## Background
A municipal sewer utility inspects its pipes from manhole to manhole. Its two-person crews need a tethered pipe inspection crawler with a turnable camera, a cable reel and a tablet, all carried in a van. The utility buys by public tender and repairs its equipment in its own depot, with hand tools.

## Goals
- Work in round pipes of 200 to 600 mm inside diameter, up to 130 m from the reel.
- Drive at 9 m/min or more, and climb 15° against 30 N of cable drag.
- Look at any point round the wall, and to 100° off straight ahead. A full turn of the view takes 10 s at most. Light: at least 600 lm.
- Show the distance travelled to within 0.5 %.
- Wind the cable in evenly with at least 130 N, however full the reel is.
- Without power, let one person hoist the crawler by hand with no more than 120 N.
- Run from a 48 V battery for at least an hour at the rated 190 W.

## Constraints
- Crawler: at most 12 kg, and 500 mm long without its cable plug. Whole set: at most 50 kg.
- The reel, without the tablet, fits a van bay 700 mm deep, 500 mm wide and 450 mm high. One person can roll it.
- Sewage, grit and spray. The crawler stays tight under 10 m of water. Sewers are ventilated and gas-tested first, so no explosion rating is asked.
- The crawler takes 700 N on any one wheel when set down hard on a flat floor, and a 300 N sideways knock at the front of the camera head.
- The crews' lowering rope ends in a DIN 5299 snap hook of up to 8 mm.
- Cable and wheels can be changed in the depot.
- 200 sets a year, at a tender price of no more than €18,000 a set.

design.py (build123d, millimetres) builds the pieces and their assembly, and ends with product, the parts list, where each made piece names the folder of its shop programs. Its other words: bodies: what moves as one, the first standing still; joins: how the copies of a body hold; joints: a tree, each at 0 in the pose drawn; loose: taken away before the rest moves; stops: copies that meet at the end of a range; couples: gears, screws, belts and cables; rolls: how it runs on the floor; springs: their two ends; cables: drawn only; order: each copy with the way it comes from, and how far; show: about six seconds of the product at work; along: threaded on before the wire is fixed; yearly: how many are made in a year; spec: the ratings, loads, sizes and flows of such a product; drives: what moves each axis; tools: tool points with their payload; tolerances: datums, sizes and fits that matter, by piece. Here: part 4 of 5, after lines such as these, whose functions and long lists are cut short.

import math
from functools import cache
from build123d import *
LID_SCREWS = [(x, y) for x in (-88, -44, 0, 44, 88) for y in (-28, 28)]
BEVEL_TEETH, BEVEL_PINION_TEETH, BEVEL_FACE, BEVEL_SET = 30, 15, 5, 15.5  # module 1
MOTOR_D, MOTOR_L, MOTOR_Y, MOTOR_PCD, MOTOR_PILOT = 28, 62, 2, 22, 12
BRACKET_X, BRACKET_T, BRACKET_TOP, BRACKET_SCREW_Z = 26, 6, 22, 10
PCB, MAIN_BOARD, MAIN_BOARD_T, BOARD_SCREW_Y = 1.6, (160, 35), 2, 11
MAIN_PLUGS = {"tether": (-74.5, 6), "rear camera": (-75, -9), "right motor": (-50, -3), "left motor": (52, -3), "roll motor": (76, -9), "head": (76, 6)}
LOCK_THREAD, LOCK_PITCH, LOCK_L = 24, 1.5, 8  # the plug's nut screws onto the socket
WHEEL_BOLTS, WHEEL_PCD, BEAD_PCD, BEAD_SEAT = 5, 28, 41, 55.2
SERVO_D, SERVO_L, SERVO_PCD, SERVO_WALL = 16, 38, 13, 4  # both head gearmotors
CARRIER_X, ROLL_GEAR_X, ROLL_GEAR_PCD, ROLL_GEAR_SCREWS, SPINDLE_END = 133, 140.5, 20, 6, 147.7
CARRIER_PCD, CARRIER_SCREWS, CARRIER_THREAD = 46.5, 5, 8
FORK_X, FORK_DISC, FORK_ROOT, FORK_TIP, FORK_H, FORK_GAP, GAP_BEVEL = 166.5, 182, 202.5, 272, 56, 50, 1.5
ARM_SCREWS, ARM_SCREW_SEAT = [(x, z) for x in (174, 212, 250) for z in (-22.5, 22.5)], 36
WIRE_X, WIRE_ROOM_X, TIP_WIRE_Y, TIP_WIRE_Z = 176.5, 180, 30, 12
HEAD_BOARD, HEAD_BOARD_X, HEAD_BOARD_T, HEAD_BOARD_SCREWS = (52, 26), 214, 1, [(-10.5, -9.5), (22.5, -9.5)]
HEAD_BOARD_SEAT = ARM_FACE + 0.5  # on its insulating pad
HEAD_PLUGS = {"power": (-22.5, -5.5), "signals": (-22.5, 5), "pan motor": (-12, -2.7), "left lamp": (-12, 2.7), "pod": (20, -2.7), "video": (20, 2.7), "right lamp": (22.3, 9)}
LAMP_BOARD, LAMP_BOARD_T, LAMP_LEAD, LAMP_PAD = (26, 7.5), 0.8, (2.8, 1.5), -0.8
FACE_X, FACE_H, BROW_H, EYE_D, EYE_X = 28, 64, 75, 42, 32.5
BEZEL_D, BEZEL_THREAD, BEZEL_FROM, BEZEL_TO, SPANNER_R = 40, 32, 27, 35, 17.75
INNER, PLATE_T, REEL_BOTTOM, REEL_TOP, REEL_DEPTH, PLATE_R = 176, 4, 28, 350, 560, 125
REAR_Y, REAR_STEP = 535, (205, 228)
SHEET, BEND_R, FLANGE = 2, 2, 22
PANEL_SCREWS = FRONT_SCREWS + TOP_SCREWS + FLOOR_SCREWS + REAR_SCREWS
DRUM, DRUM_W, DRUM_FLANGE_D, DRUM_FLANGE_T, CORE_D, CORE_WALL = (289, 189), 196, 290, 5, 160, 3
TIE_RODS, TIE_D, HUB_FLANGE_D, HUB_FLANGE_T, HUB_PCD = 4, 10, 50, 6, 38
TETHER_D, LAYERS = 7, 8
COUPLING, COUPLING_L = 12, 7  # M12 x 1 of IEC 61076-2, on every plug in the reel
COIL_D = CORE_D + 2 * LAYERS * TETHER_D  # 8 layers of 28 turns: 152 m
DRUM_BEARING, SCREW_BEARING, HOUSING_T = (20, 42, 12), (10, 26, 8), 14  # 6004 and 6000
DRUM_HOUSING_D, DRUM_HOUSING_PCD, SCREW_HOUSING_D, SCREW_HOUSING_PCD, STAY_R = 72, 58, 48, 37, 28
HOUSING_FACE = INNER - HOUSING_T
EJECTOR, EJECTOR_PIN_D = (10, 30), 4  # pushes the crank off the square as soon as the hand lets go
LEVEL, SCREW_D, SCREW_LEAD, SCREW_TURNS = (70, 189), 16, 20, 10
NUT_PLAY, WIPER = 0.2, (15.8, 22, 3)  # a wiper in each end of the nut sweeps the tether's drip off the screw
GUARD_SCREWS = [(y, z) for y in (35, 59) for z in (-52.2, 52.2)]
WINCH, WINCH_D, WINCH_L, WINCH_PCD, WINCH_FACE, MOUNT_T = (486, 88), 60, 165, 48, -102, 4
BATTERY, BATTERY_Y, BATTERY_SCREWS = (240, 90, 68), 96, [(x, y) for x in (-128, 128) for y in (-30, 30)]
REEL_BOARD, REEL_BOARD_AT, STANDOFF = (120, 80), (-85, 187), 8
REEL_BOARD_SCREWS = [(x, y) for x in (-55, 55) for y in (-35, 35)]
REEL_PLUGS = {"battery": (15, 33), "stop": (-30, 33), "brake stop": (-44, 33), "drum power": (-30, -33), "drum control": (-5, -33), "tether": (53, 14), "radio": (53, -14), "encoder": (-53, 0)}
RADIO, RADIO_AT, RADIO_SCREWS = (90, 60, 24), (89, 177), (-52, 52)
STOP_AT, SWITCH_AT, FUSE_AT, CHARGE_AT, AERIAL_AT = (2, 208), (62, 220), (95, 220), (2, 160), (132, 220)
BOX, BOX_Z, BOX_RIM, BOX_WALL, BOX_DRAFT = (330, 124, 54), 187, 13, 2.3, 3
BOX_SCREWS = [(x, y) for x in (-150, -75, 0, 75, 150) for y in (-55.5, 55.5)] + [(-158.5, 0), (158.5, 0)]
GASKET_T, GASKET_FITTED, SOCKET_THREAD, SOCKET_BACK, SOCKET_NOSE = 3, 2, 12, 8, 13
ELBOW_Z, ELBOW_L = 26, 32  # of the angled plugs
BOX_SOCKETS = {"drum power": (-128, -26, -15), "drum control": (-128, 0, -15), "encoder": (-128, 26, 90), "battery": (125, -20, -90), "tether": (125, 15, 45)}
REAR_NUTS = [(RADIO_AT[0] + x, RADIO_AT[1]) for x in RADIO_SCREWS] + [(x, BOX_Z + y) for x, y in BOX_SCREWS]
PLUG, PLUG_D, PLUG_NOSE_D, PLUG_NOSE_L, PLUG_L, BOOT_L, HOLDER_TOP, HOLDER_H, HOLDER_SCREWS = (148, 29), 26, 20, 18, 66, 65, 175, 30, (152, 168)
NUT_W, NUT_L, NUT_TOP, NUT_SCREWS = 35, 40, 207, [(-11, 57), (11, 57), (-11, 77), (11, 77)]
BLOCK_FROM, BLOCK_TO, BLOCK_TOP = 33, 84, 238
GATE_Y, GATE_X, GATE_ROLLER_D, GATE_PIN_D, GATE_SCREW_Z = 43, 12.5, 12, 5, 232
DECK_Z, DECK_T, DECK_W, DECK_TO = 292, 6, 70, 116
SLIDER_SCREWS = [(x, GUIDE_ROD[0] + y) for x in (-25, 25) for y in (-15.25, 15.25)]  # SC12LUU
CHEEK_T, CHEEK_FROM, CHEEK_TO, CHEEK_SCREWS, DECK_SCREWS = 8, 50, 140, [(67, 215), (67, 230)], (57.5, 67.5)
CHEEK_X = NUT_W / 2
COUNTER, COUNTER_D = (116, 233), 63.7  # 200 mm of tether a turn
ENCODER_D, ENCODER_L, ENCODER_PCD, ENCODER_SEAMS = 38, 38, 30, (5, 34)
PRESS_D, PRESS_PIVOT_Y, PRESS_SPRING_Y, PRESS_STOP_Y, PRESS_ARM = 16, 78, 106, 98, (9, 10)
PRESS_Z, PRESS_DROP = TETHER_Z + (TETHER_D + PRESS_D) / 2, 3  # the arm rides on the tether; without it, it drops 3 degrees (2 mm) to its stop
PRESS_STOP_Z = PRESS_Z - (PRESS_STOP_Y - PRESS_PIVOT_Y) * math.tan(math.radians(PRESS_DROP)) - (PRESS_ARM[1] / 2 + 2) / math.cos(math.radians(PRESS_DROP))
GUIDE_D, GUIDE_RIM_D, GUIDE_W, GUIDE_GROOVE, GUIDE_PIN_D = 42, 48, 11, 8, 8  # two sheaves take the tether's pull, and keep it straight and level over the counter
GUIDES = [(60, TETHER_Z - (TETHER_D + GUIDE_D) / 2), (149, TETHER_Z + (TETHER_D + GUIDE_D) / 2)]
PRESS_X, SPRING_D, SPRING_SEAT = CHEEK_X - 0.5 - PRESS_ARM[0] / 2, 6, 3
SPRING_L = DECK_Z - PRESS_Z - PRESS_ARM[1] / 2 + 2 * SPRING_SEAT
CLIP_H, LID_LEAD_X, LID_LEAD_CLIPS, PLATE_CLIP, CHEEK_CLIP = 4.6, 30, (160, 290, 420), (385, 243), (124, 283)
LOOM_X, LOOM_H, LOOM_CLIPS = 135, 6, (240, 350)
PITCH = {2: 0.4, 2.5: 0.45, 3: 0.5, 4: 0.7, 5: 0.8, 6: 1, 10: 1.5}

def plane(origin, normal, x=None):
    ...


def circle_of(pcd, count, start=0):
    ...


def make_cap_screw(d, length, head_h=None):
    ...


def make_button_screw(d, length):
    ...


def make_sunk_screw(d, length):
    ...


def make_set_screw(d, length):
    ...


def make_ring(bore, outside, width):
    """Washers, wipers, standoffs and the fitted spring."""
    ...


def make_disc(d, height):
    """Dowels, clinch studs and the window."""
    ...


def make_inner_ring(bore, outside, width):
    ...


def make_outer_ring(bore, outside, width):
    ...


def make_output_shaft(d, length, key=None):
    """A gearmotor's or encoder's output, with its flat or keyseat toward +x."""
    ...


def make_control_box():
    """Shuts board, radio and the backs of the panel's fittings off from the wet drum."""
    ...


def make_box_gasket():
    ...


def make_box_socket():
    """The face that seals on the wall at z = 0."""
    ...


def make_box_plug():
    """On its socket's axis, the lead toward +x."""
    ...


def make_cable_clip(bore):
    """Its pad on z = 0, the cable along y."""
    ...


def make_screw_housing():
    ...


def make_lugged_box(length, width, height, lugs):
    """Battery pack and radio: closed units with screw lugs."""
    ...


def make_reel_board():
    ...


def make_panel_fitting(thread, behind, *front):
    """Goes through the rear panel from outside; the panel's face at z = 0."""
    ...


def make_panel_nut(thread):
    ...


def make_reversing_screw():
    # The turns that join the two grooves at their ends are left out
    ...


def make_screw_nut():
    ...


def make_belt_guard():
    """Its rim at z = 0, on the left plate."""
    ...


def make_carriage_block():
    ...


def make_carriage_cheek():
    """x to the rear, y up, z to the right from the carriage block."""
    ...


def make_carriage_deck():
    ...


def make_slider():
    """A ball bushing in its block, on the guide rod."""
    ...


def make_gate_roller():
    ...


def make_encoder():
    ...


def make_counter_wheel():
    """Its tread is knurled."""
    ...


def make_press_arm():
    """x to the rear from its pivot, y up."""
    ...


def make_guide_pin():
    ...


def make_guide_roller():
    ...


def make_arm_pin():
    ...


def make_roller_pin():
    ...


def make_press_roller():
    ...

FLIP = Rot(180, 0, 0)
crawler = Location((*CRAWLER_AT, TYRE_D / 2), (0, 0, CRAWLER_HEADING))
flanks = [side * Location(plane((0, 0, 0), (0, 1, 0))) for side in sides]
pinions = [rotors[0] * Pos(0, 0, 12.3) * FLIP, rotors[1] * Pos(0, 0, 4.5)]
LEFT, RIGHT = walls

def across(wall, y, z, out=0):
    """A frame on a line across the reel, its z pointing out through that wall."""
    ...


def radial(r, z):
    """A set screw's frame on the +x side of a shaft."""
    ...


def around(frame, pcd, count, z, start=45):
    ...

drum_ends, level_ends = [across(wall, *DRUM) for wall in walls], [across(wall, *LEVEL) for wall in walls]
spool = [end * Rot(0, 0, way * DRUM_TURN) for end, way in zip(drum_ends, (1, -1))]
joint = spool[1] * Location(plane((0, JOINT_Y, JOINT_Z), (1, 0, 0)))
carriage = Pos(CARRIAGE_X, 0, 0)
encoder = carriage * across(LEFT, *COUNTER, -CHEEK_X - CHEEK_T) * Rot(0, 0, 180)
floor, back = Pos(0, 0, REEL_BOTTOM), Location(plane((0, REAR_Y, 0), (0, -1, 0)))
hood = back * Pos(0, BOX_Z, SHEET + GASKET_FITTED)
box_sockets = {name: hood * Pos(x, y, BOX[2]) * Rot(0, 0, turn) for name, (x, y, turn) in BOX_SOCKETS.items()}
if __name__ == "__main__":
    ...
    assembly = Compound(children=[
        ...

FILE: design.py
        floor * Pos(0, BATTERY_Y, SHEET) * make_lugged_box(*BATTERY, BATTERY_SCREWS),  # Battery-1
        *[floor * Pos(x, BATTERY_Y + y, SHEET + 4) * make_button_screw(4, 10) for x, y in BATTERY_SCREWS],  # Battery screw
        back * Pos(*REEL_BOARD_AT, STANDOFF) * make_reel_board(),  # Reel board-1
        *[back * Pos(*REEL_BOARD_AT) * Pos(*at) * make_ring(3, 4.2, STANDOFF) for at in REEL_BOARD_SCREWS],  # Standoff
        *[back * Pos(*REEL_BOARD_AT) * Pos(*at, STANDOFF + PCB) * make_button_screw(3, 6) for at in REEL_BOARD_SCREWS],  # Reel board screw
        back * Pos(*RADIO_AT, SHEET) * make_lugged_box(*RADIO, [(x, 0) for x in RADIO_SCREWS]),  # Radio-1
        *[back * Pos(RADIO_AT[0] + x, RADIO_AT[1], SHEET + 4) * make_button_screw(4, 10) for x in RADIO_SCREWS],  # Radio screw
        back * Pos(*STOP_AT) * FLIP * make_panel_fitting(22, 40, (14.5, 0), (14.5, 8), (9, 8), (9, 13), (19, 13), (19, 22, 4), (0, 22)),  # Stop button-1
        back * Pos(*STOP_AT, SHEET) * make_panel_nut(22),  # Stop button nut-1
        back * Pos(*SWITCH_AT) * FLIP * make_panel_fitting(12, 26, (8, 0), (8, 3), (5, 3), (5, 9), (1.8, 9), (3, 22, 1), (0, 22)),  # Main switch-1
        back * Pos(*FUSE_AT) * FLIP * make_panel_fitting(12, 32, (7.5, 0), (7.5, 3), (6.5, 3), (6.5, 11, 1), (0, 11)),  # Fuse holder-1
        *[back * Pos(*at, SHEET) * make_panel_nut(12) for at in (SWITCH_AT, FUSE_AT)],  # Fitting nut
        back * Pos(*CHARGE_AT) * FLIP * make_panel_fitting(16, 14, (9.5, 0), (9.5, 6, 0.5), (6.5, 6), (6.5, -4), (0, -4)),  # Charge socket-1
        back * Pos(*CHARGE_AT, SHEET) * make_panel_nut(16),  # Charge socket nut-1
        back * Pos(*AERIAL_AT) * FLIP * make_panel_fitting(6, 10, (11, 0), (11, 14), (9, 22, 2), (0, 22)),  # Aerial-1
        back * Pos(*AERIAL_AT, SHEET) * make_panel_nut(6),  # Aerial nut-1
        back * Pos(0, BOX_Z, SHEET - (GASKET_T - GASKET_FITTED) / 2) * make_box_gasket(),  # Box gasket-1
        hood * make_control_box(),  # Control box-1
        *[hood * Pos(*at, BOX_WALL) * make_button_screw(4, 10) for at in BOX_SCREWS],  # Box screw
        *[at * make_box_socket() for at in box_sockets.values()],  # Box socket
        *[at * Pos(0, 0, -BOX_WALL) * FLIP * make_panel_nut(SOCKET_THREAD) for at in box_sockets.values()],  # Box socket nut
        *[at * make_box_plug() for at in box_sockets.values()],  # Box plug

        level_ends[1] * make_reversing_screw(),  # Reversing screw-1
        carriage * make_screw_nut(),  # Screw nut-1
        *[carriage * at * Pos(0, 0, NUT_W / 2 - WIPER[2]) * make_ring(*WIPER) for at in level_ends],  # Screw wiper
        *[at * Pos(0, 0, HOUSING_FACE) * make_screw_housing() for at in level_ends],  # Screw housing
        *[at * Pos(0, 0, HOUSING_FACE) * make_inner_ring(*SCREW_BEARING) for at in level_ends],  # Screw bearing inner
        *[at * Pos(0, 0, HOUSING_FACE) * make_outer_ring(*SCREW_BEARING) for at in level_ends],  # Screw bearing outer
        *[at * make_button_screw(4, 12) for end in level_ends for at in around(end, SCREW_HOUSING_PCD, 4, INNER + PLATE_T)],  # Screw housing screw
        across(RIGHT, *LEVEL, -INNER) * make_belt_guard(),  # Belt guard-1
        *[across(LEFT, LEVEL[0] + y, LEVEL[1] + z, INNER + PLATE_T) * make_button_screw(4, 12) for y, z in GUARD_SCREWS],  # Guard screw
        carriage * make_carriage_block(),  # Carriage block-1
        *[carriage * Pos(*at, NUT_TOP + 18) * make_cap_screw(4, 25) for at in NUT_SCREWS],  # Block screw
        carriage * RIGHT * Pos(0, 0, CHEEK_X) * make_carriage_cheek(),  # Carriage cheek-1
        *[carriage * across(RIGHT, *at, CHEEK_X + CHEEK_T) * make_button_screw(4, 16) for at in CHEEK_SCREWS],  # Cheek screw
        carriage * make_carriage_deck(),  # Carriage deck-1
        *[carriage * Pos(CHEEK_X + CHEEK_T / 2, y, DECK_Z + DECK_T) * make_sunk_screw(4, 12) for y in DECK_SCREWS],  # Deck screw
        carriage * make_slider(),  # Slider-1
        *[carriage * Pos(*at, DECK_Z) * FLIP * make_sunk_screw(5, 16) for at in SLIDER_SCREWS],  # Slider screw
        *[carriage * Pos(way * GATE_X, GATE_Y, BLOCK_TOP - 12) * make_disc(GATE_PIN_D, 70) for way in (1, -1)],  # Gate pin
        *[carriage * Location(plane((way * GATE_X, GATE_Y - GATE_PIN_D / 2 - 8, GATE_SCREW_Z), (0, -1, 0))) * make_button_screw(3, 8) for way in (1, -1)],  # Gate screw
        *[carriage * Pos(way * GATE_X, GATE_Y, BLOCK_TOP + 0.1) * make_gate_roller() for way in (1, -1)],  # Gate roller
        encoder * make_encoder(),  # Encoder-1
        encoder * make_output_shaft(6, 20),  # Encoder shaft-1
        *[at * make_sunk_screw(3, 12) for at in around(encoder, ENCODER_PCD, 3, CHEEK_T, 0)],  # Encoder screw
        carriage * across(RIGHT, *COUNTER) * make_counter_wheel(),  # Counter wheel-1
        carriage * across(RIGHT, *COUNTER) * radial(7.5, 11) * make_set_screw(3, 5),  # Counter screw-1
        carriage * across(RIGHT, PRESS_PIVOT_Y, PRESS_Z, PRESS_X) * make_press_arm(),  # Press arm-1
        carriage * across(RIGHT, PRESS_PIVOT_Y, PRESS_Z, CHEEK_X - PRESS_ARM[0] - 0.7) * make_arm_pin(),  # Arm pin-1
        carriage * across(RIGHT, PRESS_STOP_Y, PRESS_STOP_Z, CHEEK_X + CHEEK_T - 16) * make_disc(4, 16),  # Arm stop-1
        carriage * across(RIGHT, COUNTER[0], PRESS_Z, -7.2) * make_roller_pin(),  # Roller pin-1
        carriage * across(RIGHT, COUNTER[0], PRESS_Z) * make_press_roller(),  # Press roller-1
        *[carriage * across(RIGHT, *at) * make_guide_roller() for at in GUIDES],  # Guide roller
        *[carriage * across(RIGHT, *at, -GUIDE_W / 2 - 0.2) * make_guide_pin() for at in GUIDES],  # Guide pin
        *[Location(plane((LID_LEAD_X, y, REEL_TOP - SHEET), (0, 0, -1))) * make_cable_clip(5.2) for y in LID_LEAD_CLIPS],  # Cable clip
        Location(plane((INNER, *PLATE_CLIP), (-1, 0, 0), (0, 0, 1))) * make_cable_clip(5.2),  # Cable clip-4
        carriage * across(RIGHT, *CHEEK_CLIP, CHEEK_X + CHEEK_T) * make_cable_clip(5.2),  # Cable clip-5
        *[floor * Pos(LOOM_X, y, SHEET) * make_cable_clip(8) for y in LOOM_CLIPS],  # Loom clip
        carriage * Pos(PRESS_X, PRESS_SPRING_Y, DECK_Z + SPRING_SEAT - SPRING_L) * make_ring(SPRING_D - 1.6, SPRING_D, SPRING_L),  # Press spring-1
    ])


# ================================================================ the product
ALU, STAINLESS, TURNING_STAINLESS, STEEL_SHEET = "aluminium 6061-T6", "stainless steel 304", "stainless steel 303", "steel DC01"
BLACK, RED, BRIGHT, BLUE = "#16181d anodised aluminium", "#a8141c anodised aluminium", "#e2e3e0 anodised aluminium", "#1459c7 paint"


def made(material, finish, *names):
    return {name: {"folder": name.lower().replace(" ", "_"), "material": material, "finish": finish} for name in names}


def standard(what, *names, **more):
    return {name: {"bought": what, **more} for name in names}


def bought(what, material, finish, grams, *names, **more):
    return standard(what, *names, material=material, finish=finish, grams=grams, **more)


def thread(d, start, end, male=False, pitch=None):
    return {"male": male, "d": d, "pitch": pitch or PITCH[d], "from": list(start), "to": list(end)}


def face_threads(d, pcd, count, start=0):
    return [thread(d, (x, y, 0), (x, y, -2.2 * d)) for x, y in circle_of(pcd, count, start)]


def radial_thread(d, outer, inner, z):
    return [thread(d, (outer, 0, z), (inner, 0, z))]


def fitting(what, d, pitch, length, material, finish, grams, name):
    return bought(what, material, finish, grams, name, threads=[thread(d, (0, 0, 0), (0, 0, -length), True, pitch)])


def fitting_nut(d, pitch, name):
    return bought(f"lock nut M{d} x {pitch}", "brass", "nickel", round(0.3 * d, 1), name, threads=[thread(d, (0, 0, 0), (0, 0, 3), False, pitch)])


def rubber(what, name, grams=1):
    return bought(what, "rubber NBR", "black rubber", grams, name)


A2 = {"finish": "stainless steel"}
WHEEL_MOTOR = "brushless motor 28 mm 24 V 20 W with planetary gearbox 100:1, built-in driver and Hall encoder"
HEAD_MOTOR = "DC motor 16 mm 12 V 2 W with planetary gearbox 256:1, slip clutch, and encoder on its output"
DRUM_MOTOR = "brushless motor 60 mm 48 V 100 W IP65 with planetary gearbox 36:1, built-in driver, and spring brake with a hand release"
REVERSER = "self-reversing lead screw 16 x 20, stroke 189, hardened stainless, with its nut: bronze follower and bush in an anodised block"
CROSSED_ROLLERS, THIN_BEARING = "crossed roller bearing RB2508 CC0, 25 x 41 x 8, preloaded", "ball bearing 6701 ZZ, 12 x 18 x 4"
SPRAG_UNIT = "one-way sprag bearing CSK20PP, 20 x 47 x 14, sealed, 50 N m"
COUNTER_UNIT, CAPSULE, BORE_RING = "incremental encoder 38 mm IP65 5 V 600 pulses", "capsule slip ring 12.5 mm, 12 ways 2 A", "through-bore slip ring 25 mm IP65, 6 ways 5 A, with terminal box"
PLUG_UNIT, TABLET_UNIT = "tether plug IP68, 6 contacts, with locking nut, 2 kN fibre clamp and boot", "rugged tablet 10 inch with its own battery, bumper and kickstand"

pieces = {
    **made(STAINLESS, "stainless steel", "Tub", "Lid", "Bead ring"),
    **made(TURNING_STAINLESS, "stainless steel", "Axle", "Drive axle", "Idler pin", "Spindle", "Trunnion", "Pan gear", "Trolley stud", "Arm pin", "Roller pin", "Guide pin"),
    **made("case-hardening steel 16MnCr5", "blackened steel", "Axle gear", "Idler gear"),
    **made("steel C45", "zinc steel", "Drive hub", "Crank hub"),
    **made("hardened shaft steel", "chrome", "Guide rod"),
    **made("brass C360", "brass", "Roll gear", "Pinion", "Pan idler"),
    **made(ALU, BLACK, "Side cover", "Head base", "Fork", "Lamp cap", "Pod shell", "Pod face", "Bezel", "Drum flange", "Drum housing", "Screw housing"),
    **made(ALU, RED, "Arm cover"),
    **made(ALU, BRIGHT, "Wheel hub", "Rim", "Left plate", "Right plate", "Carry bar", "Plug holder", "Crank boss", "Belt guard", "Carriage block", "Carriage cheek", "Carriage deck", "Press arm"),
    **made(ALU, "aluminium", "Motor bracket", "Pinion housing", "Roll carrier", "Drum core", "Tie rod", "Counter wheel", "Motor bed", "Tether clamp"),
    **made("aluminium 6063-T6", BRIGHT, "Cross bar"),
    **made(STEEL_SHEET, BLUE, "Front panel", "Reel lid"),
    **made(STEEL_SHEET, "#2a2c30 paint", "Rear panel"),
    **made(STEEL_SHEET, "zinc steel", "Floor", "Motor mount"),
    **made("acetal (POM)", "white plastic", "Gate roller", "Press roller"),
    **made("acetal (POM)", "black plastic", "Guide roller"),
    **made("rubber NR", "black rubber", "Tyre", "Small tyre"),
    **made("ABS", "black plastic", "Control box"),
    **made("foam", "black rubber", "Box gasket"),  # closed-cell EPDM
    **made("FR4", "green", "Main board", "Head board", "Reel board"),
    **made("FR4", "white", "Lamp board"),
    **made("stainless spring steel 301", "stainless steel", "Press spring"),

    **standard("ISO4762 M2x5", "Slip ring screw", "Head motor screw", "Head board screw", **A2),
    **standard("ISO4762 M2x6", "Camera screw", **A2),
    **standard("ISO4762 M2x10", "Roll gear screw", **A2),
    **standard("ISO4762 M2.5x8", "Arm screw", **A2),
    **standard("ISO4762 M2.5x12", "Lamp cap screw", "Pod screw", "Pinion housing screw", **A2),
    **standard("ISO4762 M2.5x16", "Bead screw", **A2),
    **standard("ISO4762 M2.5x20", "Carrier screw", **A2),
    **standard("ISO4762 M3x8", "Drive motor screw", **A2),
    **standard("ISO4762 M3x12", "Lid screw", **A2),
    **standard("ISO4762 M4x25", "Block screw", **A2),
    **standard("ISO4762 M4x35", "Stay screw", **A2),
    **standard("ISO4762 M5x10", "Drum hub screw", **A2),
    **standard("ISO4762 M5x25", "Boss screw", **A2),
    **standard("ISO4762 M5x30", "Tow pin", **A2),
    **standard("ISO7380 M3x6", "Main board screw", "Reel board screw", "Nose screw", **A2),
    **standard("ISO7380 M3x8", "Gate screw", **A2),
    **standard("ISO7380 M4x6", "Clip screw", **A2),
    **standard("ISO7380 M4x10", "Panel screw", "Box screw", "Battery screw", "Radio screw", **A2),
    **standard("ISO7380 M4x12", "Holder screw", "Handle screw", "Crank clip screw", "Screw housing screw", "Guard screw", **A2),
    **standard("ISO7380 M4x16", "Cheek screw", **A2),
    **standard("ISO7380 M5x8", "Hub screw", "Neck screw", **A2),
    **standard("ISO7380 M5x12", "Drum motor screw", "Foot screw", **A2),
    **standard("ISO7380 M5x16", "Bar screw", "Bed screw", "Tie screw", "Drum housing screw", **A2),
    **standard("ISO7380 M5x20", "Mount screw", **A2),
    **standard("ISO7380 M6x12", "Trolley screw", "Anchor screw", **A2),
    **standard("ISO10642 M3x10", "Cover screw", "Spindle screw", **A2),
    **standard("ISO10642 M3x12", "Bracket screw", "Encoder screw", **A2),
    **standard("ISO10642 M4x12", "Deck screw", **A2),
    **standard("ISO10642 M5x16", "Slider screw", **A2),
    **standard("ISO4026 M2x3", "Pinion screw"),
    **standard("ISO4026 M3x4", "Bevel set screw"),
    **standard("ISO4026 M3x5", "Counter screw"),
    **standard("ISO4026 M3x8", "Trunnion screw"),
    **standard("ISO4026 M4x4", "Pulley screw"),
    **standard("ISO4026 M4x10", "Drum slip screw"),
    **standard("ISO10511 M4", "Clamp nut", "Joint nut", "Crank clip nut", **A2),
    **standard("STUD M4x15", "Joint stud", **A2),
    **standard("STUD M4x25", "Clamp stud", **A2),
    **standard("ISO2338 4x10", "Pan idler pin"),
    **standard("ISO2338 4x16", "Arm stop"),
    **standard("ISO2338 5x70", "Gate pin"),
    **standard("STANDOFF M3x8", "Standoff"),
    **standard("CLINCH M4", "Panel nut"),
    **standard("CLINCH M5", "Foot nut", "Mount nut"),
    **standard("BEARING 6901", "Axle bearing inner", "Axle bearing outer"),
    **standard("BEARING 6903", "Wheel bearing inner", "Wheel bearing outer"),
    **standard("BEARING 686", "Idler bearing inner", "Idler bearing outer"),
    **standard("BEARING 6800", "Pinion bearing inner", "Pinion bearing outer"),
    **standard("BEARING 6004", "Drum bearing inner", "Drum bearing outer"),
    **standard("BEARING 6000", "Screw bearing inner", "Screw bearing outer"),
    **bought(CROSSED_ROLLERS, "steel", "steel", 18, "Roll bearing inner"), **bought(CROSSED_ROLLERS, "steel", "steel", 32, "Roll bearing outer"),
    **bought(THIN_BEARING, "steel", "steel", 1.1, "Pan bearing inner"), **bought(THIN_BEARING, "steel", "steel", 2, "Pan bearing outer"),
    **bought("tall-head socket screw M4 x 10, A2", "stainless steel", "stainless steel", 3.5, "Wheel bolt", threads=[thread(4, (0, 0, 0), (0, 0, -10), True)]),
    **bought("washer ISO 7093 M5, A2", "stainless steel", "stainless steel", 1.5, "Hub washer", "Mount washer"),
    **bought("shim ring 6 x 8 x 0.8", "steel", "steel", 0.14, "Idler shim"),
    **bought("parallel key DIN 6885 A 4 x 4 x 8", "steel", "steel", 0.9, "Gear key", "Bevel key"),
    **bought("parallel key DIN 6885 A 4 x 4 x 8, A4", "stainless steel", "stainless steel", 0.9, "Hub key"),
    **bought("parallel key DIN 6885-3 A 6 x 4, cut to 13", "steel", "steel", 2.2, "Drum key"), **bought("parallel key DIN 6885 A 3 x 3 x 14", "steel", "steel", 0.9, "Freewheel key"),
    **bought(SPRAG_UNIT, "steel", "steel", 35, "Freewheel inner"), **bought(SPRAG_UNIT, "steel", "steel", 80, "Freewheel outer"), **bought("spacer ring 20 x 26 x 11", "aluminium", "aluminium", 6, "Pulley spacer"),
    **bought("parallel key DIN 6885 A 4 x 4 x 25", "steel", "steel", 3, "Motor key"),
    **rubber("O-ring NBR 152 x 1.5", "Lid seal", 1.1), **rubber("O-ring NBR 158 x 1.5", "Cover seal", 1.2), **rubber("O-ring NBR 76 x 1.5", "Arm seal", 0.5),
    **rubber("O-ring NBR 56 x 1.5", "Pod seal", 0.4), **rubber("O-ring NBR 60 x 1.5", "Neck seal", 0.4), **rubber("O-ring NBR 27.5 x 1.5", "Spindle seal", 0.2),
    **rubber("O-ring NBR 23 x 1.5", "Window seal", 0.2), **rubber("O-ring NBR 8 x 1", "Trunnion seal", 0.03),
    **rubber("X-ring NBR 17.17 x 1.78, for 10 bar on a turning shaft", "Axle seal", 0.2), **rubber("X-ring NBR 29.87 x 1.78, for 10 bar on a turning shaft", "Roll seal", 0.3),
    **rubber("X-ring NBR 12.42 x 1.78, for 10 bar on a turning shaft", "Pan seal", 0.14),
    **bought("fluted silicone sleeve 4.8 x 9.2 x 6", "silicone", "grey rubber", 0.3, "Slip sleeve"), **bought("silicone sleeve 1.3 x 2.9", "silicone", "grey rubber", 0.1, "Lead sleeve"),
    **bought("self-adhesive cable clip 5 mm", "PA6", "black plastic", 0.4, "Cable clip"), **bought("self-adhesive cable clip 8 mm", "PA6", "black plastic", 0.5, "Loom clip"),
    **bought("bevel gear module 1, 30 teeth, bore 12 with keyway, hardened", "steel", "blackened steel", 31, "Bevel wheel", threads=radial_thread(3, 12, 7.7, BEVEL_SET - MOTOR_Y)),
    **bought("bevel gear module 1, 15 teeth, D bore 6, hub 10, hardened", "steel", "blackened steel", 7, "Bevel pinion"),
    **bought(WHEEL_MOTOR, "steel", "steel", 190, "Drive motor", threads=face_threads(3, MOTOR_PCD, 4)), **bought(WHEEL_MOTOR, "steel", "steel", 6, "Drive motor shaft"),
    **bought(HEAD_MOTOR, "steel", "steel", 36, "Head motor", threads=face_threads(2, SERVO_PCD, 2, 90)), **bought(HEAD_MOTOR, "steel", "steel", 0.9, "Head motor shaft"),
    **bought(DRUM_MOTOR, "steel", "dark grey paint", 2100, "Drum motor", threads=face_threads(5, WINCH_PCD, 4, 45)), **bought(DRUM_MOTOR, "steel", "steel", 50, "Drum motor shaft"),
    **bought(COUNTER_UNIT, "aluminium", "#2a2c30 paint", 100, "Encoder", threads=face_threads(3, ENCODER_PCD, 3)), **bought(COUNTER_UNIT, "steel", "steel", 7, "Encoder shaft"),
    **bought(CAPSULE, "ABS", "black plastic", 8, "Roll slip ring"), **bought(CAPSULE, "brass", "brass", 2, "Roll slip rotor"),
    **bought(BORE_RING, "aluminium", "#6d7075 paint", 170, "Drum slip ring", threads=[thread(4, (STAY_R, 0, 40), (STAY_R, 0, 31))]),
    **bought(BORE_RING, "aluminium", "aluminium", 140, "Drum slip rotor", threads=radial_thread(4, 23, 12.5, -4.5)),
    **bought(REVERSER, "stainless steel 420", "stainless steel", 440, "Reversing screw"),
    **bought(REVERSER, "aluminium", BLACK, 165, "Screw nut", threads=[thread(4, (*at, NUT_TOP), (*at, NUT_TOP - 8.5)) for at in NUT_SCREWS]),
    **rubber("wiper ring NBR 16 x 22 x 3", "Screw wiper", 0.7),
    **bought("linear ball bushing in block, SC12LUU", "aluminium", "aluminium", 200, "Slider", threads=[thread(5, (*at, DECK_Z + DECK_T), (*at, DECK_Z + DECK_T + 12)) for at in SLIDER_SCREWS]),
    **bought("timing pulley GT3 5M-15, 60 teeth, bore 47 N7 with keyway", "aluminium", "aluminium", 265, "Drum pulley"),
    **bought("timing pulley HTD 5M-9, 21 teeth, bore 20", "aluminium", "aluminium", 30, "Timing pulley", threads=radial_thread(4, 14, 10, 11)),
    **bought("timing pulley HTD 5M-9, 60 teeth, bore 10", "aluminium", "aluminium", 260, "Screw pulley", threads=radial_thread(4, 9, 5, 11)),
    **bought("timing pulley GT3 5M-15, 21 teeth, bore 12 with keyway", "aluminium", "aluminium", 45, "Motor pulley", threads=radial_thread(4, 12, 7.7, 14)),
    **bought("timing belt HTD 645-5M-9", "rubber CR", "black rubber", 22, "Level belt"), **bought("timing belt GT3 650-5M-15", "rubber CR", "black rubber", 36, "Drive belt"),
    **bought("insulating thermal pad 52 x 26 x 0.5", "silicone", "grey rubber", 1.1, "Head board pad"),
    **bought("camera module 4 MP, analogue HD, with zoom and focus set over a serial line, 12 V 3 W", "aluminium", "#10282c plastic", 60, "Camera"),
    **bought("sapphire window 30.8 x 3", "glass", "clear", 8, "Window"), **bought("nylon washer 23 x 30.8 x 0.5", "PA6", "black plastic", 0.2, "Window washer"),
    **bought("frosted collimator lens 10 mm, 60 degrees, for a 3535 emitter", "PC", "#ffffff plastic", 0.5, "Tip lens"), **bought("frosted lamp lens 28 x 10 x 3", "PC", "#ffffff plastic", 1, "Bar lens"),
    **fitting("bulkhead socket IP68, 6 pins 5 A, M20 x 1.5 with seal", 20, 1.5, 11, "stainless steel", "stainless steel", 55, "Tether socket"),
    **fitting("gas fill valve with cap, M12 x 1 with seal", 12, 1, 11, "brass", "brass", 22, "Fill valve"),
    **fitting("rear camera IP68 with lamps, 12 V 1 W, M12 x 1 with seal", 12, 1, 11, "stainless steel", "stainless steel", 20, "Rear camera"),
    **fitting("emergency stop button 22 mm IP65, two break contacts, 10 A 60 V DC", 22, 1, 10, "PA6", "red plastic", 45, "Stop button"), **fitting_nut(22, 1, "Stop button nut"),
    **fitting("toggle switch 12 mm IP67, 10 A 60 V DC", 12, 0.75, 10, "brass", "nickel", 22, "Main switch"),
    **fitting("panel fuse holder IP67 with ceramic fuse 5 x 20, 8 A 125 V DC", 12, 0.75, 10, "PA6", "black plastic", 8, "Fuse holder"), **fitting_nut(12, 0.75, "Fitting nut"),
    **fitting("charge socket 16 mm IP67, 2 pins 5 A", 16, 1, 10, "zinc", "nickel", 14, "Charge socket"), **fitting_nut(16, 1, "Charge socket nut"),
    **fitting("stub aerial 2.4 GHz", 6, 0.75, 10, "ABS", "black plastic", 12, "Aerial"), **fitting_nut(6, 0.75, "Aerial nut"),
    **fitting("bulkhead socket M12 IP67 63 V with flying leads, each coded for its own plug; 12 A for battery and drum power", SOCKET_THREAD, 1.5, SOCKET_BACK, "brass", "nickel", 12, "Box socket"),
    **fitting_nut(SOCKET_THREAD, 1.5, "Box socket nut"),
    **bought("angled cable plug M12 IP67 63 V with coupling nut, coded and rated as its socket", "PA6", "black plastic", 12, "Box plug",
             threads=[thread(COUPLING, (0, 0, SOCKET_NOSE - COUPLING_L), (0, 0, SOCKET_NOSE), False, 1)]),

    **bought("cable plug M12 IP67 with coupling nut, Y-coded, 50 V 6 A and two signal pairs", "PA6", "black plastic", 10, "Joint plug", threads=[thread(COUPLING, (0, 0, 0), (0, 0, -COUPLING_L), False, 1)]),
    **bought("cable socket M12 IP67, Y-coded, 50 V 6 A and two signal pairs", "PA6", "black plastic", 12, "Joint socket", threads=[thread(COUPLING, (0, 0, 2), (0, 0, -COUPLING_L), True, 1)]),
    **bought("P-clip 15 mm, for M4", "PA6", "black plastic", 1.2, "Joint clip"),
    **bought("eye nut DIN 582 M6, A2", "stainless steel", "stainless steel", 45, "Anchor eye", threads=[thread(6, (0, 0, 0), (0, 0, 8.5))]),
    **bought("lithium battery pack 48 V 6 Ah in an IP67 case, with protection board, fused charge lead and thermistor", "ABS", "black plastic", 2200, "Battery"),
    **bought("wireless access point with video encoder, 12 V 4 W", "aluminium", "#6d7075 paint", 140, "Radio"),
    **bought("tether 150 m x 7 mm, 2 x 1.5 mm2 and two signal pairs, aramid and polyurethane, 2 kN", "TPU", "#d8380f plastic", 8200, "Tether"),
    **bought(PLUG_UNIT, "stainless steel", "stainless steel", 190, "Tether plug", threads=[thread(LOCK_THREAD, (0, 0, -LOCK_L), (0, 0, 0), False, LOCK_PITCH)]),
    **bought(PLUG_UNIT, "rubber", "#2b2c30 rubber", 12, "Plug boot"),
    **bought(TABLET_UNIT, "TPU", "#4a5694 plastic", 200, "Tablet bumper"), **bought(TABLET_UNIT, "ABS", "#45474c plastic", 620, "Tablet"),
    **bought(TABLET_UNIT, "glass", "#8f8a74 plastic", 65, "Tablet screen"),
    **bought("plug-in crank handle 150 mm with folding grip, square socket 14", "aluminium", "#24272c paint", 180, "Crank"),
    **bought("long-stroke spring plunger M10 x 30, stroke 10, 6 to 15 N", "stainless steel", "stainless steel", 13, "Crank ejector", threads=[thread(EJECTOR[0], (0, 0, 0), (0, 0, -EJECTOR[1]), True)]),
    **bought("spring tool clip 15 mm", "stainless spring steel 301", "stainless steel", 4, "Crank clip", flexible=True),
    **bought("telescopic luggage handle", "aluminium", "black plastic", 520, "Pull handle"), **bought("trolley wheel 76 x 20, bore 12", "PA6", "black plastic", 85, "Trolley wheel"),
    **bought("rubber buffer foot 40 x 28", "rubber", "#2b2c30 rubber", 35, "Foot"), **bought("spring clip 16 mm", "stainless steel", "stainless steel", 3, "Lid clip"),
}
pieces["Tether socket"]["threads"].append(thread(LOCK_THREAD, (0, 0, PLUG_NOSE_L + 2), (0, 0, PLUG_NOSE_L - LOCK_L), True, LOCK_PITCH))
pieces["Box socket"]["threads"].append(thread(COUPLING, (0, 0, 4), (0, 0, SOCKET_NOSE), True, 1))
pieces["Bezel"]["threads"] = [thread(BEZEL_THREAD, (0, 0, BEZEL_FROM), (0, 0, EYE_X - 1.5), True, 1)]
pieces["Pod face"]["threads"] = [thread(BEZEL_THREAD, (0, 0, EYE_X), (0, 0, EYE_X - 7), False, 1)]


def each(piece, *numbers):
    return [f"{piece}-{k}" for k in numbers]


def run(piece, count, batch=1):
    """The copies of one batch, where a piece comes in batches of count."""
    return each(piece, *range((batch - 1) * count + 1, batch * count + 1))


def one(*names, k=1):
    return [f"{name}-{k}" for name in names]


def bearing(kind, k):
    return one(f"{kind} bearing inner", f"{kind} bearing outer", k=k)


def point(frame, x=0, y=0, z=0):
    return [round(v, 3) for v in (frame * Pos(x, y, z)).position]


def way(frame, x=0, y=0, z=1):
    return [round(v, 5) for v in ((frame * Pos(x, y, z)).position - frame.position).normalized()]


def put(copies, side=None, travel=40, **how):
    return {"put": [copies] if isinstance(copies, str) else copies, **({"from": list(side), "travel": travel} if side else {}), **how}


def group(name, side, travel, *steps, **how):
    """Built aside, then put in."""
    return [{"group": name, "steps": flat(steps)}, put("@" + name, side, travel, **how)]


def flat(steps):
    return [step for entry in steps for step in (flat(entry) if isinstance(entry, (list, tuple)) else [entry])]


def copies_in(steps):
    return [copy for step in flat(steps) for copy in (copies_in(step["steps"]) if "group" in step else step["put"]) if copy[0] != "@"]


FORE, AFT, PORT, STARBOARD, ABOVE, BELOW = way(crawler, 1, 0, 0), way(crawler, -1, 0, 0), way(flanks[0]), way(flanks[1]), [0, 0, 1], [0, 0, -1]
TO_RIGHT, TO_LEFT, TO_REAR, TO_FRONT = [1, 0, 0], [-1, 0, 0], [0, 1, 0], [0, -1, 0]
HUBS = ("left front", "left middle", "left rear", "right rear", "right middle", "right front")
SIDE_NAMES = ("left", "right")
AXLE_OF = ("Axle-1", "Drive axle-1", "Axle-2", "Axle-3", "Drive axle-2", "Axle-4")
CORNER_OF = {1: 1, 3: 2, 4: 3, 6: 4}
NUTS = [("Front panel-1", TO_RIGHT, 2), ("Front panel-1", TO_LEFT, 2), ("Reel lid-1", TO_RIGHT, 3), ("Reel lid-1", TO_LEFT, 3), ("Floor-1", TO_RIGHT, 3), ("Floor-1", TO_LEFT, 3),
        ("Rear panel-1", TO_RIGHT, 2), ("Rear panel-1", TO_LEFT, 2), ("Reel lid-1", TO_REAR, 2), ("Floor-1", ABOVE, 2), ("Floor-1", BELOW, 4), ("Rear panel-1", TO_REAR, len(REAR_NUTS))]
PANEL_NUTS = [(f"Panel nut-{k}", *nut) for k, nut in enumerate(((panel, side) for panel, side, count in NUTS for _ in range(count)), 1)]
outward, inward = (lambda k: (PORT, STARBOARD)[k - 1]), (lambda k: (STARBOARD, PORT)[k - 1])


# ---------------------------------------------------------------- order of assembly
def gear_train_steps(s):
    out, hubs = outward(s), range(3 * s - 2, 3 * s + 1)
    return [group(f"axle {k}", out, 60, put(AXLE_OF[k - 1]), put(f"Gear key-{k}", ABOVE), put(f"Axle gear-{k}", inward(s)), put(bearing("Axle", k), inward(s)), put(bearing("Wheel", k), out)) for k in hubs]


def bevel_steps(s):
    return [put(f"Bevel key-{s}", ABOVE, 70), put(f"Bevel wheel-{s}", path=[[12.5 * v for v in inward(s)], [0, 0, 80]]), put(f"Bevel set screw-{s}", ABOVE, 70)]


def motor_steps(s):
    ahead, behind = (FORE, AFT)[s - 1], (AFT, FORE)[s - 1]
    return group(f"motor {s}", None, 0, put(f"Motor bracket-{s}"), put(one("Drive motor", "Drive motor shaft", k=s), ahead), put(run("Drive motor screw", 4, s), behind),
                 group(f"pinion {s}", behind, 40, put(f"Pinion housing-{s}"), put(bearing("Pinion", s), behind), put(f"Bevel pinion-{s}", behind)), put(run("Pinion housing screw", 2, s), behind),
                 path=[[6 * v for v in ahead], [0, 0, 80]])


def cover_steps(s):
    """Idlers and cover slide on, and come off again by hand."""
    out = outward(s)
    return [put(run("Bracket screw", 4, s), out), put(run("Idler pin", 2, s), out),
            [group(f"idler {k}", out, 50, put(f"Idler gear-{k}"), put(bearing("Idler", k), out)) for k in (2 * s - 1, 2 * s)], put(run("Idler shim", 2, s), out),
            group(f"cover {s}", out, 50, put(f"Side cover-{s}"), put(run("Axle seal", 3, s), inward(s)), put(run("Axle seal", 3, s + 2), out), put(f"Cover seal-{s}", inward(s))),
            put(run("Cover screw", 12, s), out)]


def wheel_steps(k):
    out, back_in = outward(1 + (k > 3)), inward(1 + (k > 3))
    return [put(f"Hub key-{k}", ABOVE, 70),
            group(f"small wheel {k}", out, 50, put(f"Wheel hub-{k}"), put(f"Small tyre-{k}", back_in), put(f"Bead ring-{k}", back_in), put(run("Bead screw", WHEEL_BOLTS, k), out)),
            put(f"Hub washer-{k}", out), put(f"Hub screw-{k}", out)]


def large_wheel_steps(k, n):
    out, back_in = outward(1 + (k > 3)), inward(1 + (k > 3))
    return [group(f"large wheel {n}", out, 50, put(f"Rim-{n}"), put(f"Tyre-{n}", back_in)), put(run("Wheel bolt", WHEEL_BOLTS, n), out)]


# The empty shell is hung in the fork first. The camera's plugs then go out through the trunnion from inside, and the face closes the pod.
pod_steps = [*group("pod face", FORE, 90,
                    put("Pod face-1"), put(each("Lead sleeve", 3, 4), AFT), put("Window seal-1", FORE), put("Window-1", FORE), put("Window washer-1", FORE), put("Bezel-1", FORE), put(each("Lamp board", 3, 4), FORE),
                    put(run("Bar lens", 2), FORE), put("Camera-1", AFT), put(run("Camera screw", 2), AFT, 60), put("Pod seal-1", AFT, 60)), put(run("Pod screw", 4), FORE)]
fork_steps = group("fork", FORE, 60,
                   put("Fork-1"), put(run("Lead sleeve", 2), FORE), put(each("Lead sleeve", 5, 6, 7), PORT), [[put(f"Pan seal-{s}", outward(s)), put(bearing("Pan", s), outward(s))] for s in (1, 2)],
                   put("Pod shell-1", FORE, 90), [group(name.lower(), outward(s), 40, put(f"{name}-1"), put(f"Trunnion seal-{s}", inward(s))) for s, name in ((1, "Pan gear"), (2, "Trunnion"))],
                   put(run("Trunnion screw", 2), FORE), pod_steps,
                   put(one("Head motor", "Head motor shaft", k=2), STARBOARD, 100), put(run("Head motor screw", 2, 2), PORT),
                   put("Pinion-2", PORT), put("Pinion screw-2", way(pinions[1], 1, 0, 0), 60), put(run("Pan idler pin", 2), PORT), put("Pan idler-1", PORT), put("Pan idler-2", PORT),
                   put("Head board pad-1", STARBOARD), put("Head board-1", STARBOARD), put(run("Head board screw", 2), STARBOARD),
                   [[put(f"Lamp board-{s}", FORE), group(f"lamp cap {s}", FORE, 40, put(f"Lamp cap-{s}"), put(run("Tip lens", 2, s), FORE)), put(run("Lamp cap screw", 2, s), FORE)] for s in (1, 2)],
                   put("Spindle seal-1", AFT), put("Spindle-1", AFT), put(run("Spindle screw", 4), AFT))
# The slip ring's plugs go ahead of it through the spindle, and are pushed out to the right along the open cross hole. The arm covers come last.
head_steps = group("head", FORE, 70,
                   put("Head base-1"), put("Roll seal-1", FORE), put("Roll seal-2", FORE), fork_steps, put(bearing("Roll", 1), AFT, 60), put("Roll gear-1", AFT, 60), put(run("Roll gear screw", ROLL_GEAR_SCREWS), AFT, 60),
                   group("roll drive", AFT, 70, put("Roll carrier-1"), put(one("Head motor", "Head motor shaft"), AFT), put(run("Head motor screw", 2), FORE), put("Pinion-1", FORE),
                         put("Pinion screw-1", way(pinions[0], 1, 0, 0))), put(run("Carrier screw", CARRIER_SCREWS), AFT, 70),
                   group("slip ring", AFT, 80, put(one("Roll slip ring", "Roll slip rotor")), put("Slip sleeve-1", FORE)), put(run("Slip ring screw", 2), AFT, 60),
                   [[group(f"arm cover {s}", outward(s), 40, put(f"Arm cover-{s}"), put(f"Arm seal-{s}", inward(s))), put(run("Arm screw", 6, s), outward(s))] for s in (1, 2)], put("Neck seal-1", AFT, 60))
crawler_steps = flat([
    put("Tub-1"), [gear_train_steps(s) for s in (1, 2)], [bevel_steps(s) for s in (1, 2)], [motor_steps(s) for s in (1, 2)], [cover_steps(s) for s in (1, 2)],
    put(one("Tether socket", "Fill valve", "Rear camera"), AFT), put("Tow pin-1", PORT, 70), put(run("Nose screw", 2), ABOVE), head_steps, put("Neck screw-1", PORT), put("Neck screw-2", STARBOARD),
    put("Main board-1", ABOVE), put(run("Main board screw", 4), ABOVE), group("lid", ABOVE, 40, put("Lid-1"), put("Lid seal-1", BELOW)), put(run("Lid screw", len(LID_SCREWS)), ABOVE),
    [wheel_steps(k) for k in range(1, 7)], [large_wheel_steps(k, n) for k, n in CORNER_OF.items()]])


def with_nuts(name):
    return [put(name), [put(nut, side, 10) for nut, panel, side in PANEL_NUTS if panel == name]]


def plate_steps(s):
    out, inside = (TO_LEFT, TO_RIGHT)[s - 1], (TO_RIGHT, TO_LEFT)[s - 1]
    return [put(("Left plate-1", "Right plate-1")[s - 1]),
            [group(f"{kind.lower()} housing {s}", inside, 40, put(f"{kind} housing-{s}"), put(bearing(kind, s), inside)) for kind in ("Drum", "Screw")], put(run("Screw housing screw", 4, s), out),
            group(f"trolley wheel {s}", inside, 40, put(f"Trolley stud-{s}"), put(f"Trolley wheel-{s}", out)), put(f"Trolley screw-{s}", out)]


def belt_steps(name, small, large, start, end, travel):
    """An endless belt goes onto both shafts together with its pulleys."""
    slack = Vector(0, end[0] - start[0], end[1] - start[1]).normalized() * 25
    return group(name.lower(), TO_LEFT, travel, put(f"{name}-1"), put(small, path=[[round(v, 2) for v in slack], [-40, 0, 0]]), large)


drum_steps = group("drum", TO_LEFT, 460,
                   put("Drum flange-1"), put("Drive hub-1", TO_LEFT), put(run("Drum hub screw", 4), TO_RIGHT), put(run("Tie rod", TIE_RODS), TO_RIGHT), put(run("Tie screw", TIE_RODS), TO_LEFT),
                   put("Drum core-1", TO_RIGHT, 220), put("Tether-1", TO_RIGHT, 220),  # in the works the drum motor winds it on, once its inner end is plugged in and clamped
                   group("crank end", TO_RIGHT, 40, put("Drum flange-2"), put(run("Clamp stud", 2) + one("Joint stud"), TO_LEFT), put("Crank hub-1", TO_RIGHT), put(run("Drum hub screw", 4, 2), TO_LEFT),
                         put("Crank ejector-1", TO_RIGHT)),
                   put(run("Tie screw", TIE_RODS, 2), TO_RIGHT), put(one("Drum slip ring", "Drum slip rotor"), TO_RIGHT, 140), put("Drum slip screw-1", TO_REAR, 150), put("Drum key-1", way(spool[0], 1, 0, 0), 150),
                   group("joint", TO_RIGHT, 120, put("Joint socket-1"), put("Joint clip-1", way(joint)), put("Joint plug-1", way(joint, z=-1))), put("Joint nut-1", TO_RIGHT, 120),
                   put("Tether clamp-1", TO_RIGHT, 120), put(run("Clamp nut", 2), TO_RIGHT, 120))
freewheel_steps = group("freewheel", TO_LEFT, 40, put(one("Freewheel inner", "Freewheel outer")), put("Freewheel key-1", way(spool[0], 1, 0, 0)), put("Drum pulley-1", TO_LEFT))
level_steps = group("level wind", TO_LEFT, 420,
                    put(one("Reversing screw", "Screw nut")), put("Screw wiper-1", TO_LEFT, 100), put("Screw wiper-2", TO_RIGHT, 240), put("Belt guard-1", TO_LEFT, 70),
                    put("Carriage block-1", ABOVE), put(run("Block screw", 4), ABOVE), put(run("Gate pin", 2), ABOVE), put(run("Gate screw", 2), TO_FRONT), put(run("Gate roller", 2), ABOVE, 70),
                    group("counter", ABOVE, 110, put("Carriage cheek-1"), put(one("Encoder", "Encoder shaft"), TO_RIGHT), put(run("Encoder screw", 3), TO_LEFT), put("Counter wheel-1", TO_LEFT),
                          put("Counter screw-1", TO_REAR), put("Arm stop-1", TO_RIGHT, 60),
                          group("press arm", TO_LEFT, 40, put("Press arm-1"), put("Press roller-1", TO_LEFT), put("Roller pin-1", TO_LEFT)), put("Arm pin-1", TO_LEFT),
                          put(run("Guide roller", 2), TO_LEFT), put(run("Guide pin", 2), TO_LEFT, 50), put("Cable clip-5", TO_RIGHT, 50)),
                    put(run("Cheek screw", 2), TO_RIGHT), put("Press spring-1", ABOVE),
                    group("deck", ABOVE, 40, put("Carriage deck-1"), put("Slider-1", ABOVE), put(run("Slider screw", 4), BELOW)), put(run("Deck screw", 2), ABOVE))
floor_steps = group("floor", BELOW, 130,
                    with_nuts("Floor-1"), put(run("Foot nut", 2), ABOVE), put(run("Foot", 2), BELOW), put(run("Foot screw", 2), BELOW),
                    put(run("Loom clip", 2), ABOVE), put("Battery-1", ABOVE), put(run("Battery screw", 4), ABOVE, 90))
bed_steps = group("motor bed", BELOW, 130, put("Motor bed-1"),
                  group("drum drive", ABOVE, 60, put("Motor mount-1"), put(run("Mount nut", 4), ABOVE, 100), put(one("Drum motor", "Drum motor shaft"), TO_RIGHT, 120),
                        put(run("Drum motor screw", 4), TO_LEFT), put("Motor key-1", TO_FRONT)), put(run("Mount washer", 4), BELOW), put(run("Mount screw", 4), BELOW))
rear_steps = group("rear panel", TO_REAR, 120,
                   with_nuts("Rear panel-1"), put(run("Standoff", 4), TO_REAR), put("Reel board-1", TO_FRONT), put(run("Reel board screw", 4), TO_FRONT),
                   put(one("Stop button", "Main switch", "Fuse holder", "Charge socket", "Aerial"), TO_REAR, 60),
                   put(one("Stop button nut", "Charge socket nut", "Aerial nut") + run("Fitting nut", 2), TO_FRONT, 60), put("Radio-1", TO_FRONT), put(run("Radio screw", 2), TO_FRONT),
                   put("Box gasket-1", TO_FRONT, 60), group("control box", TO_FRONT, 70, put("Control box-1"), put(run("Box socket", len(BOX_SOCKETS)), TO_FRONT), put(run("Box socket nut", len(BOX_SOCKETS)), TO_REAR, 70)),
                   put(run("Box screw", len(BOX_SCREWS)), TO_FRONT, 90))
FLOOR_RIGHT = each("Panel screw", 16, 17, 18)
reel_steps = flat([  # built on the right plate; the left one comes last, and is all that has to come off to change a belt
    plate_steps(2), put("Crank boss-1", TO_RIGHT), put(run("Boss screw", 4), TO_RIGHT), put("Plug holder-1", TO_LEFT), put(run("Holder screw", 2), TO_RIGHT), put("Cable clip-4", TO_LEFT),
    put(run("Crank clip", 2), TO_RIGHT), put(run("Crank clip screw", 2), TO_RIGHT), put(run("Crank clip nut", 2), TO_LEFT), drum_steps, put("Stay screw-1", TO_RIGHT, 70),
    level_steps, put(one("Cross bar", "Guide rod"), TO_LEFT, 430), put(each("Bar screw", 4, 5), TO_RIGHT), floor_steps, put(FLOOR_RIGHT, TO_RIGHT),
    bed_steps, put(run("Bed screw", 3, 2), TO_RIGHT), put("Pull handle-1", BELOW), put(run("Handle screw", 4), BELOW),
    belt_steps("Drive belt", "Motor pulley-1", freewheel_steps, WINCH, DRUM, 90), put("Pulley screw-3", TO_FRONT), put("Pulley spacer-1", TO_LEFT, 70),
    belt_steps("Level belt", "Timing pulley-1", put("Screw pulley-1", TO_LEFT), DRUM, LEVEL, 60), put(each("Pulley screw", 1, 2), TO_REAR, 70),
    group("left plate", TO_LEFT, 100, plate_steps(1), put(run("Drum housing screw", 4), TO_LEFT)), put(run("Guard screw", 4) + run("Bed screw", 3) + each("Bar screw", 1, 2), TO_LEFT),
    rear_steps, [put(f"Box plug-{k}", path=[[0, -COUPLING_L - 2, 0], [math.copysign(12, x), 0, 0], [0, 0, 240]]) for k, (x, *_) in enumerate(BOX_SOCKETS.values(), 1)],
    put("Carry bar-1", TO_REAR), put("Bar screw-3", TO_LEFT), put("Bar screw-6", TO_RIGHT),
    put("Anchor eye-1", TO_RIGHT), put("Anchor screw-1", TO_LEFT), put("Anchor eye-2", TO_LEFT), put("Anchor screw-2", TO_RIGHT), group("front panel", None, 0, with_nuts("Front panel-1"), path=[[0, 0, 2], [0, -60, 0]]),
    group("reel lid", ABOVE, 60, with_nuts("Reel lid-1"), put(run("Lid clip", 2), TO_FRONT), put(run("Clip screw", 2), TO_FRONT), put(run("Cable clip", 3), BELOW)),
    put(run("Panel screw", len(PANEL_SCREWS)), TO_LEFT), put([copy for copy in run("Panel screw", len(PANEL_SCREWS), 2) if copy not in FLOOR_RIGHT], TO_RIGHT),
    put("Crank-1", TO_RIGHT), put(one("Tether plug", "Plug boot"), ABOVE, 200), put(one("Tablet bumper", "Tablet", "Tablet screen"), ABOVE)])


# ---------------------------------------------------------------- what moves as one
def hub_body(k):
    own = [AXLE_OF[k - 1], *one("Axle gear", "Gear key", "Wheel hub", "Bead ring", "Small tyre", "Hub key", "Hub washer", "Hub screw", "Axle bearing inner", "Wheel bearing inner", k=k), *run("Bead screw", WHEEL_BOLTS, k)]
    if k in CORNER_OF:
        return own + one("Rim", "Tyre", k=CORNER_OF[k]) + run("Wheel bolt", WHEEL_BOLTS, CORNER_OF[k])
    return own + one("Bevel wheel", "Bevel key", "Bevel set screw", k=1 + (k > 3))


def without(copies, *bodies):
    return [copy for copy in copies if not any(copy in body for body in bodies)]


moving = {
    **{f"{name} wheel": hub_body(k) for k, name in enumerate(HUBS, 1)},
    **{f"idler {k}": one("Idler gear", "Idler bearing outer", k=k) for k in range(1, 5)},
    **{f"{name} motor": one("Drive motor shaft", "Bevel pinion", "Pinion bearing inner", k=s) for s, name in enumerate(SIDE_NAMES, 1)},
    **{f"{name} motor": one("Head motor shaft", "Pinion", "Pinion screw", k=k) for k, name in enumerate(("roll", "pan"), 1)},
    **{f"pan idler {k}": [f"Pan idler-{k}"] for k in (1, 2)},
    "pod": copies_in(pod_steps) + one("Pod shell", "Pan gear", "Trunnion") + run("Trunnion seal", 2) + run("Trunnion screw", 2) + run("Pan bearing inner", 2),
    "drum": (without(copies_in(drum_steps), ["Drum slip ring-1"]) + one("Pulley spacer", "Timing pulley", "Pulley screw") + run("Drum bearing inner", 2)
             + copies_in(freewheel_steps)),  # the freewheel is locked, as it is while the motor winds in or lowers
    "drum motor": ["Drum motor shaft-1", "Motor key-1", "Motor pulley-1", "Pulley screw-3"],
    "level screw": ["Reversing screw-1", "Screw pulley-1", "Pulley screw-2", *run("Screw bearing inner", 2)],
    "counter wheel": one("Encoder shaft", "Counter wheel", "Counter screw"),
    "press arm": one("Press arm", "Roller pin"),
    "press roller": ["Press roller-1"],
    **{f"{kind.lower()} roller {k}": [f"{kind} roller-{k}"] for kind in ("Gate", "Guide") for k in (1, 2)},
    **{f"trolley wheel {k}": [f"Trolley wheel-{k}"] for k in (1, 2)},
}
moving["fork"] = (without(copies_in(fork_steps), *moving.values()) + one("Roll gear", "Roll slip rotor", "Slip sleeve", "Roll bearing inner") + run("Roll gear screw", ROLL_GEAR_SCREWS)
                  + run("Arm cover", 2) + run("Arm seal", 2) + run("Arm screw", 2 * len(ARM_SCREWS)))
moving["carriage"] = without(copies_in(level_steps), ["Belt guard-1"], *moving.values())
bodies = {"chassis": without(copies_in(crawler_steps), *moving.values()), "reel": without(copies_in(reel_steps), *moving.values()), **moving}


def hinge(name, on, at, axis, **more):
    return {"name": name, "type": "hinge", "on": on, "moves": more.pop("moves", name), "at": list(at), "axis": list(axis), **more}


def couple(follows, drive, first, second, ratio=None, **more):
    return {"follows": follows, "drive": drive, "between": [first, second], **({"ratio": ratio} if ratio else {}), **more}


def side_couples(s):
    """The gear train of one side, from its front wheel to its rear one."""
    middle, k = f"{SIDE_NAMES[s - 1]} middle wheel", 3 * s - 1
    (front, first), (rear, second) = ((k - 1, 2 * s - 1), (k + 1, 2 * s))[::(1, -1)[s - 1]]
    return [couple(f"idler {first}", f"{HUBS[front - 1]} wheel", f"Idler gear-{first}", f"Axle gear-{front}", -1),
            couple(middle, f"idler {first}", f"Axle gear-{k}", f"Idler gear-{first}", -1),
            couple(f"{SIDE_NAMES[s - 1]} motor", middle, f"Bevel pinion-{s}", f"Bevel wheel-{s}", (-1, 1)[s - 1] * BEVEL_TEETH / BEVEL_PINION_TEETH),
            couple(f"idler {second}", middle, f"Idler gear-{second}", f"Axle gear-{k}", -1),
            couple(f"{HUBS[rear - 1]} wheel", f"idler {second}", f"Axle gear-{rear}", f"Idler gear-{second}", -1)]


def cable(d, finish, *legs):
    """Each leg is a body, a frame and points in that frame."""
    stations = [(body, (frame * Pos(*at)).position) for body, frame, *points in legs for at in points]
    neighbours = zip(stations[:1] + stations, stations, stations[1:] + stations[-1:])
    return {"d": d, "finish": finish, "through": [[body, [round(v, 2) for v in here], [round(v, 3) for v in (after - before).normalized()]] for (_, before), (body, here), (_, after) in neighbours]}


def lead(d, body, frame, *points, colour="black"):
    return cable(d, f"{colour} rubber", (body, frame, *points))


def main_plug(name, out=0, up=2.3):
    x, y = MAIN_PLUGS[name]
    return x + math.copysign(out, x), y, BRACKET_TOP + MAIN_BOARD_T + up


def head_plug(name, out=0, up=4.3):
    x, z = HEAD_PLUGS[name]
    return HEAD_BOARD_X + x + out, -HEAD_BOARD_SEAT - HEAD_BOARD_T - up, z


def reel_plug(name, dx=0, dz=0, out=8):
    x, z = REEL_PLUGS[name]
    return REEL_BOARD_AT[0] + x + dx, REAR_Y - STANDOFF - PCB - out, REEL_BOARD_AT[1] + z + dz


def behind(fitting_at, depth, dx=0):
    return fitting_at[0] + dx, REAR_Y - depth, fitting_at[1]


def to_tip_lamp(side):
    return [(x, side * y, z) for x, y, z in ((258, 30.4, TIP_WIRE_Z), (264, TIP_WIRE_Y, TIP_WIRE_Z), (271, TIP_WIRE_Y, TIP_WIRE_Z), (274, TIP_WIRE_Y, 11), (275, TIP_WIRE_Y, 8),
                                               (275, 30.5, side * LAMP_PAD + 3), (FORK_TIP + LAMP_BOARD_T + 0.8, 34, side * LAMP_PAD))]


def in_box(name):
    """Where a socket's flying leads leave it."""
    return point(box_sockets[name], z=-SOCKET_BACK)


def to_box(name):
    """A lead's last stretch, into its angled plug."""
    return [point(box_sockets[name], ELBOW_L + reach, 0, ELBOW_Z) for reach in (8, 0)]


def on_arc(centre, r, *angles):
    return [(centre[0] + r * math.cos(math.radians(a)), centre[1] + r * math.sin(math.radians(a))) for a in angles]


WORLD = Location()
RUN = 200
PAY_OUT, COUNTED, PRESSED, GUIDED = (round(math.degrees(2 * RUN / d)) for d in (COIL_D - TETHER_D, COUNTER_D, PRESS_D, GUIDE_D))

product = {
    "name": "Pipe inspection crawler with cable reel",
    "yearly": 200,
    "pieces": pieces,
    "bodies": bodies,
    # Every screw in the crawler, the drum and the carriage is set with medium threadlocker.
    "joins": [
        *[[copy, AXLE_OF[k - 1], "press"] for k in range(1, 7) for copy in one("Axle bearing inner", "Wheel bearing inner", k=k)],
        *[join for k in range(1, 5) for join in ([f"Idler pin-{k}", "Tub-1", "press"], [f"Idler bearing outer-{k}", f"Idler gear-{k}", "press"], [f"Tyre-{k}", f"Rim-{k}", "glue"])],
        *[join for k in (1, 2) for join in (
            [f"Pinion bearing outer-{k}", f"Pinion housing-{k}", "press"], [f"Bevel pinion-{k}", f"Pinion bearing inner-{k}", "glue"],  # retaining compound
            [f"Pan bearing outer-{k}", "Fork-1", "press"], [f"Pan idler pin-{k}", "Fork-1", "press"],
            [f"Lamp board-{k}", "Fork-1", "glue"], [f"Lamp board-{k + 2}", "Pod face-1", "glue"],  # heat-conducting epoxy
            [f"Bar lens-{k}", "Pod face-1", "glue"], [f"Tip lens-{2 * k - 1}", f"Lamp cap-{k}", "glue"], [f"Tip lens-{2 * k}", f"Lamp cap-{k}", "glue"],
            [f"Drum bearing outer-{k}", f"Drum housing-{k}", "press"], [f"Screw bearing outer-{k}", f"Screw housing-{k}", "press"])],
        *[[copy, "Rear panel-1", "press"] for copy in run("Standoff", 4)], *[[stud, "Drum flange-2", "press"] for stud in run("Clamp stud", 2) + one("Joint stud")],
        *[[wiper, "Screw nut-1", "press"] for wiper in run("Screw wiper", 2)], *[[clip, "Crank-1", "clamp"] for clip in run("Crank clip", 2)], ["Joint clip-1", "Joint socket-1", "clamp"],
        *[[nut, panel, "press"] for nut, panel, _ in PANEL_NUTS], *[[nut, "Floor-1", "press"] for nut in run("Foot nut", 2)], *[[nut, "Motor mount-1", "press"] for nut in run("Mount nut", 4)],
        *[[cap, "Fork-1", "glue"] for cap in run("Lamp cap", 2)],  # screwed down on a bed of sealant
        ["Freewheel outer-1", "Drum pulley-1", "press"], ["Freewheel key-1", "Freewheel outer-1", "glue"],  # the key in retaining compound
        ["Crank ejector-1", "Crank hub-1", "glue"],  # set flush, in threadlocker
        ["Slip sleeve-1", "Spindle-1", "press"], ["Roll slip rotor-1", "Slip sleeve-1", "press"],
        *[[copy, ("Fork-1", "Pod face-1")[k > 1], "press"] for k, copy in enumerate(run("Lead sleeve", 4))],
        *[[copy, "Fork-1", "glue"] for copy in each("Lead sleeve", 5, 6, 7)],  # squeezed into the groove on a bed of silicone
        *[[clip, on, "glue"] for clip, on in zip(run("Cable clip", 5) + run("Loom clip", 2), ["Reel lid-1"] * 3 + ["Right plate-1", "Carriage cheek-1"] + ["Floor-1"] * 2)],  # self-adhesive
        *[[pin, "Carriage cheek-1", "press"] for pin in run("Guide pin", 2)],
        ["Arm pin-1", "Carriage cheek-1", "press"], ["Arm stop-1", "Carriage cheek-1", "press"], ["Roller pin-1", "Press arm-1", "press"],
        ["Tether plug-1", "Plug holder-1", "rests"], ["Tablet bumper-1", "Reel lid-1", "rests"],
    ],
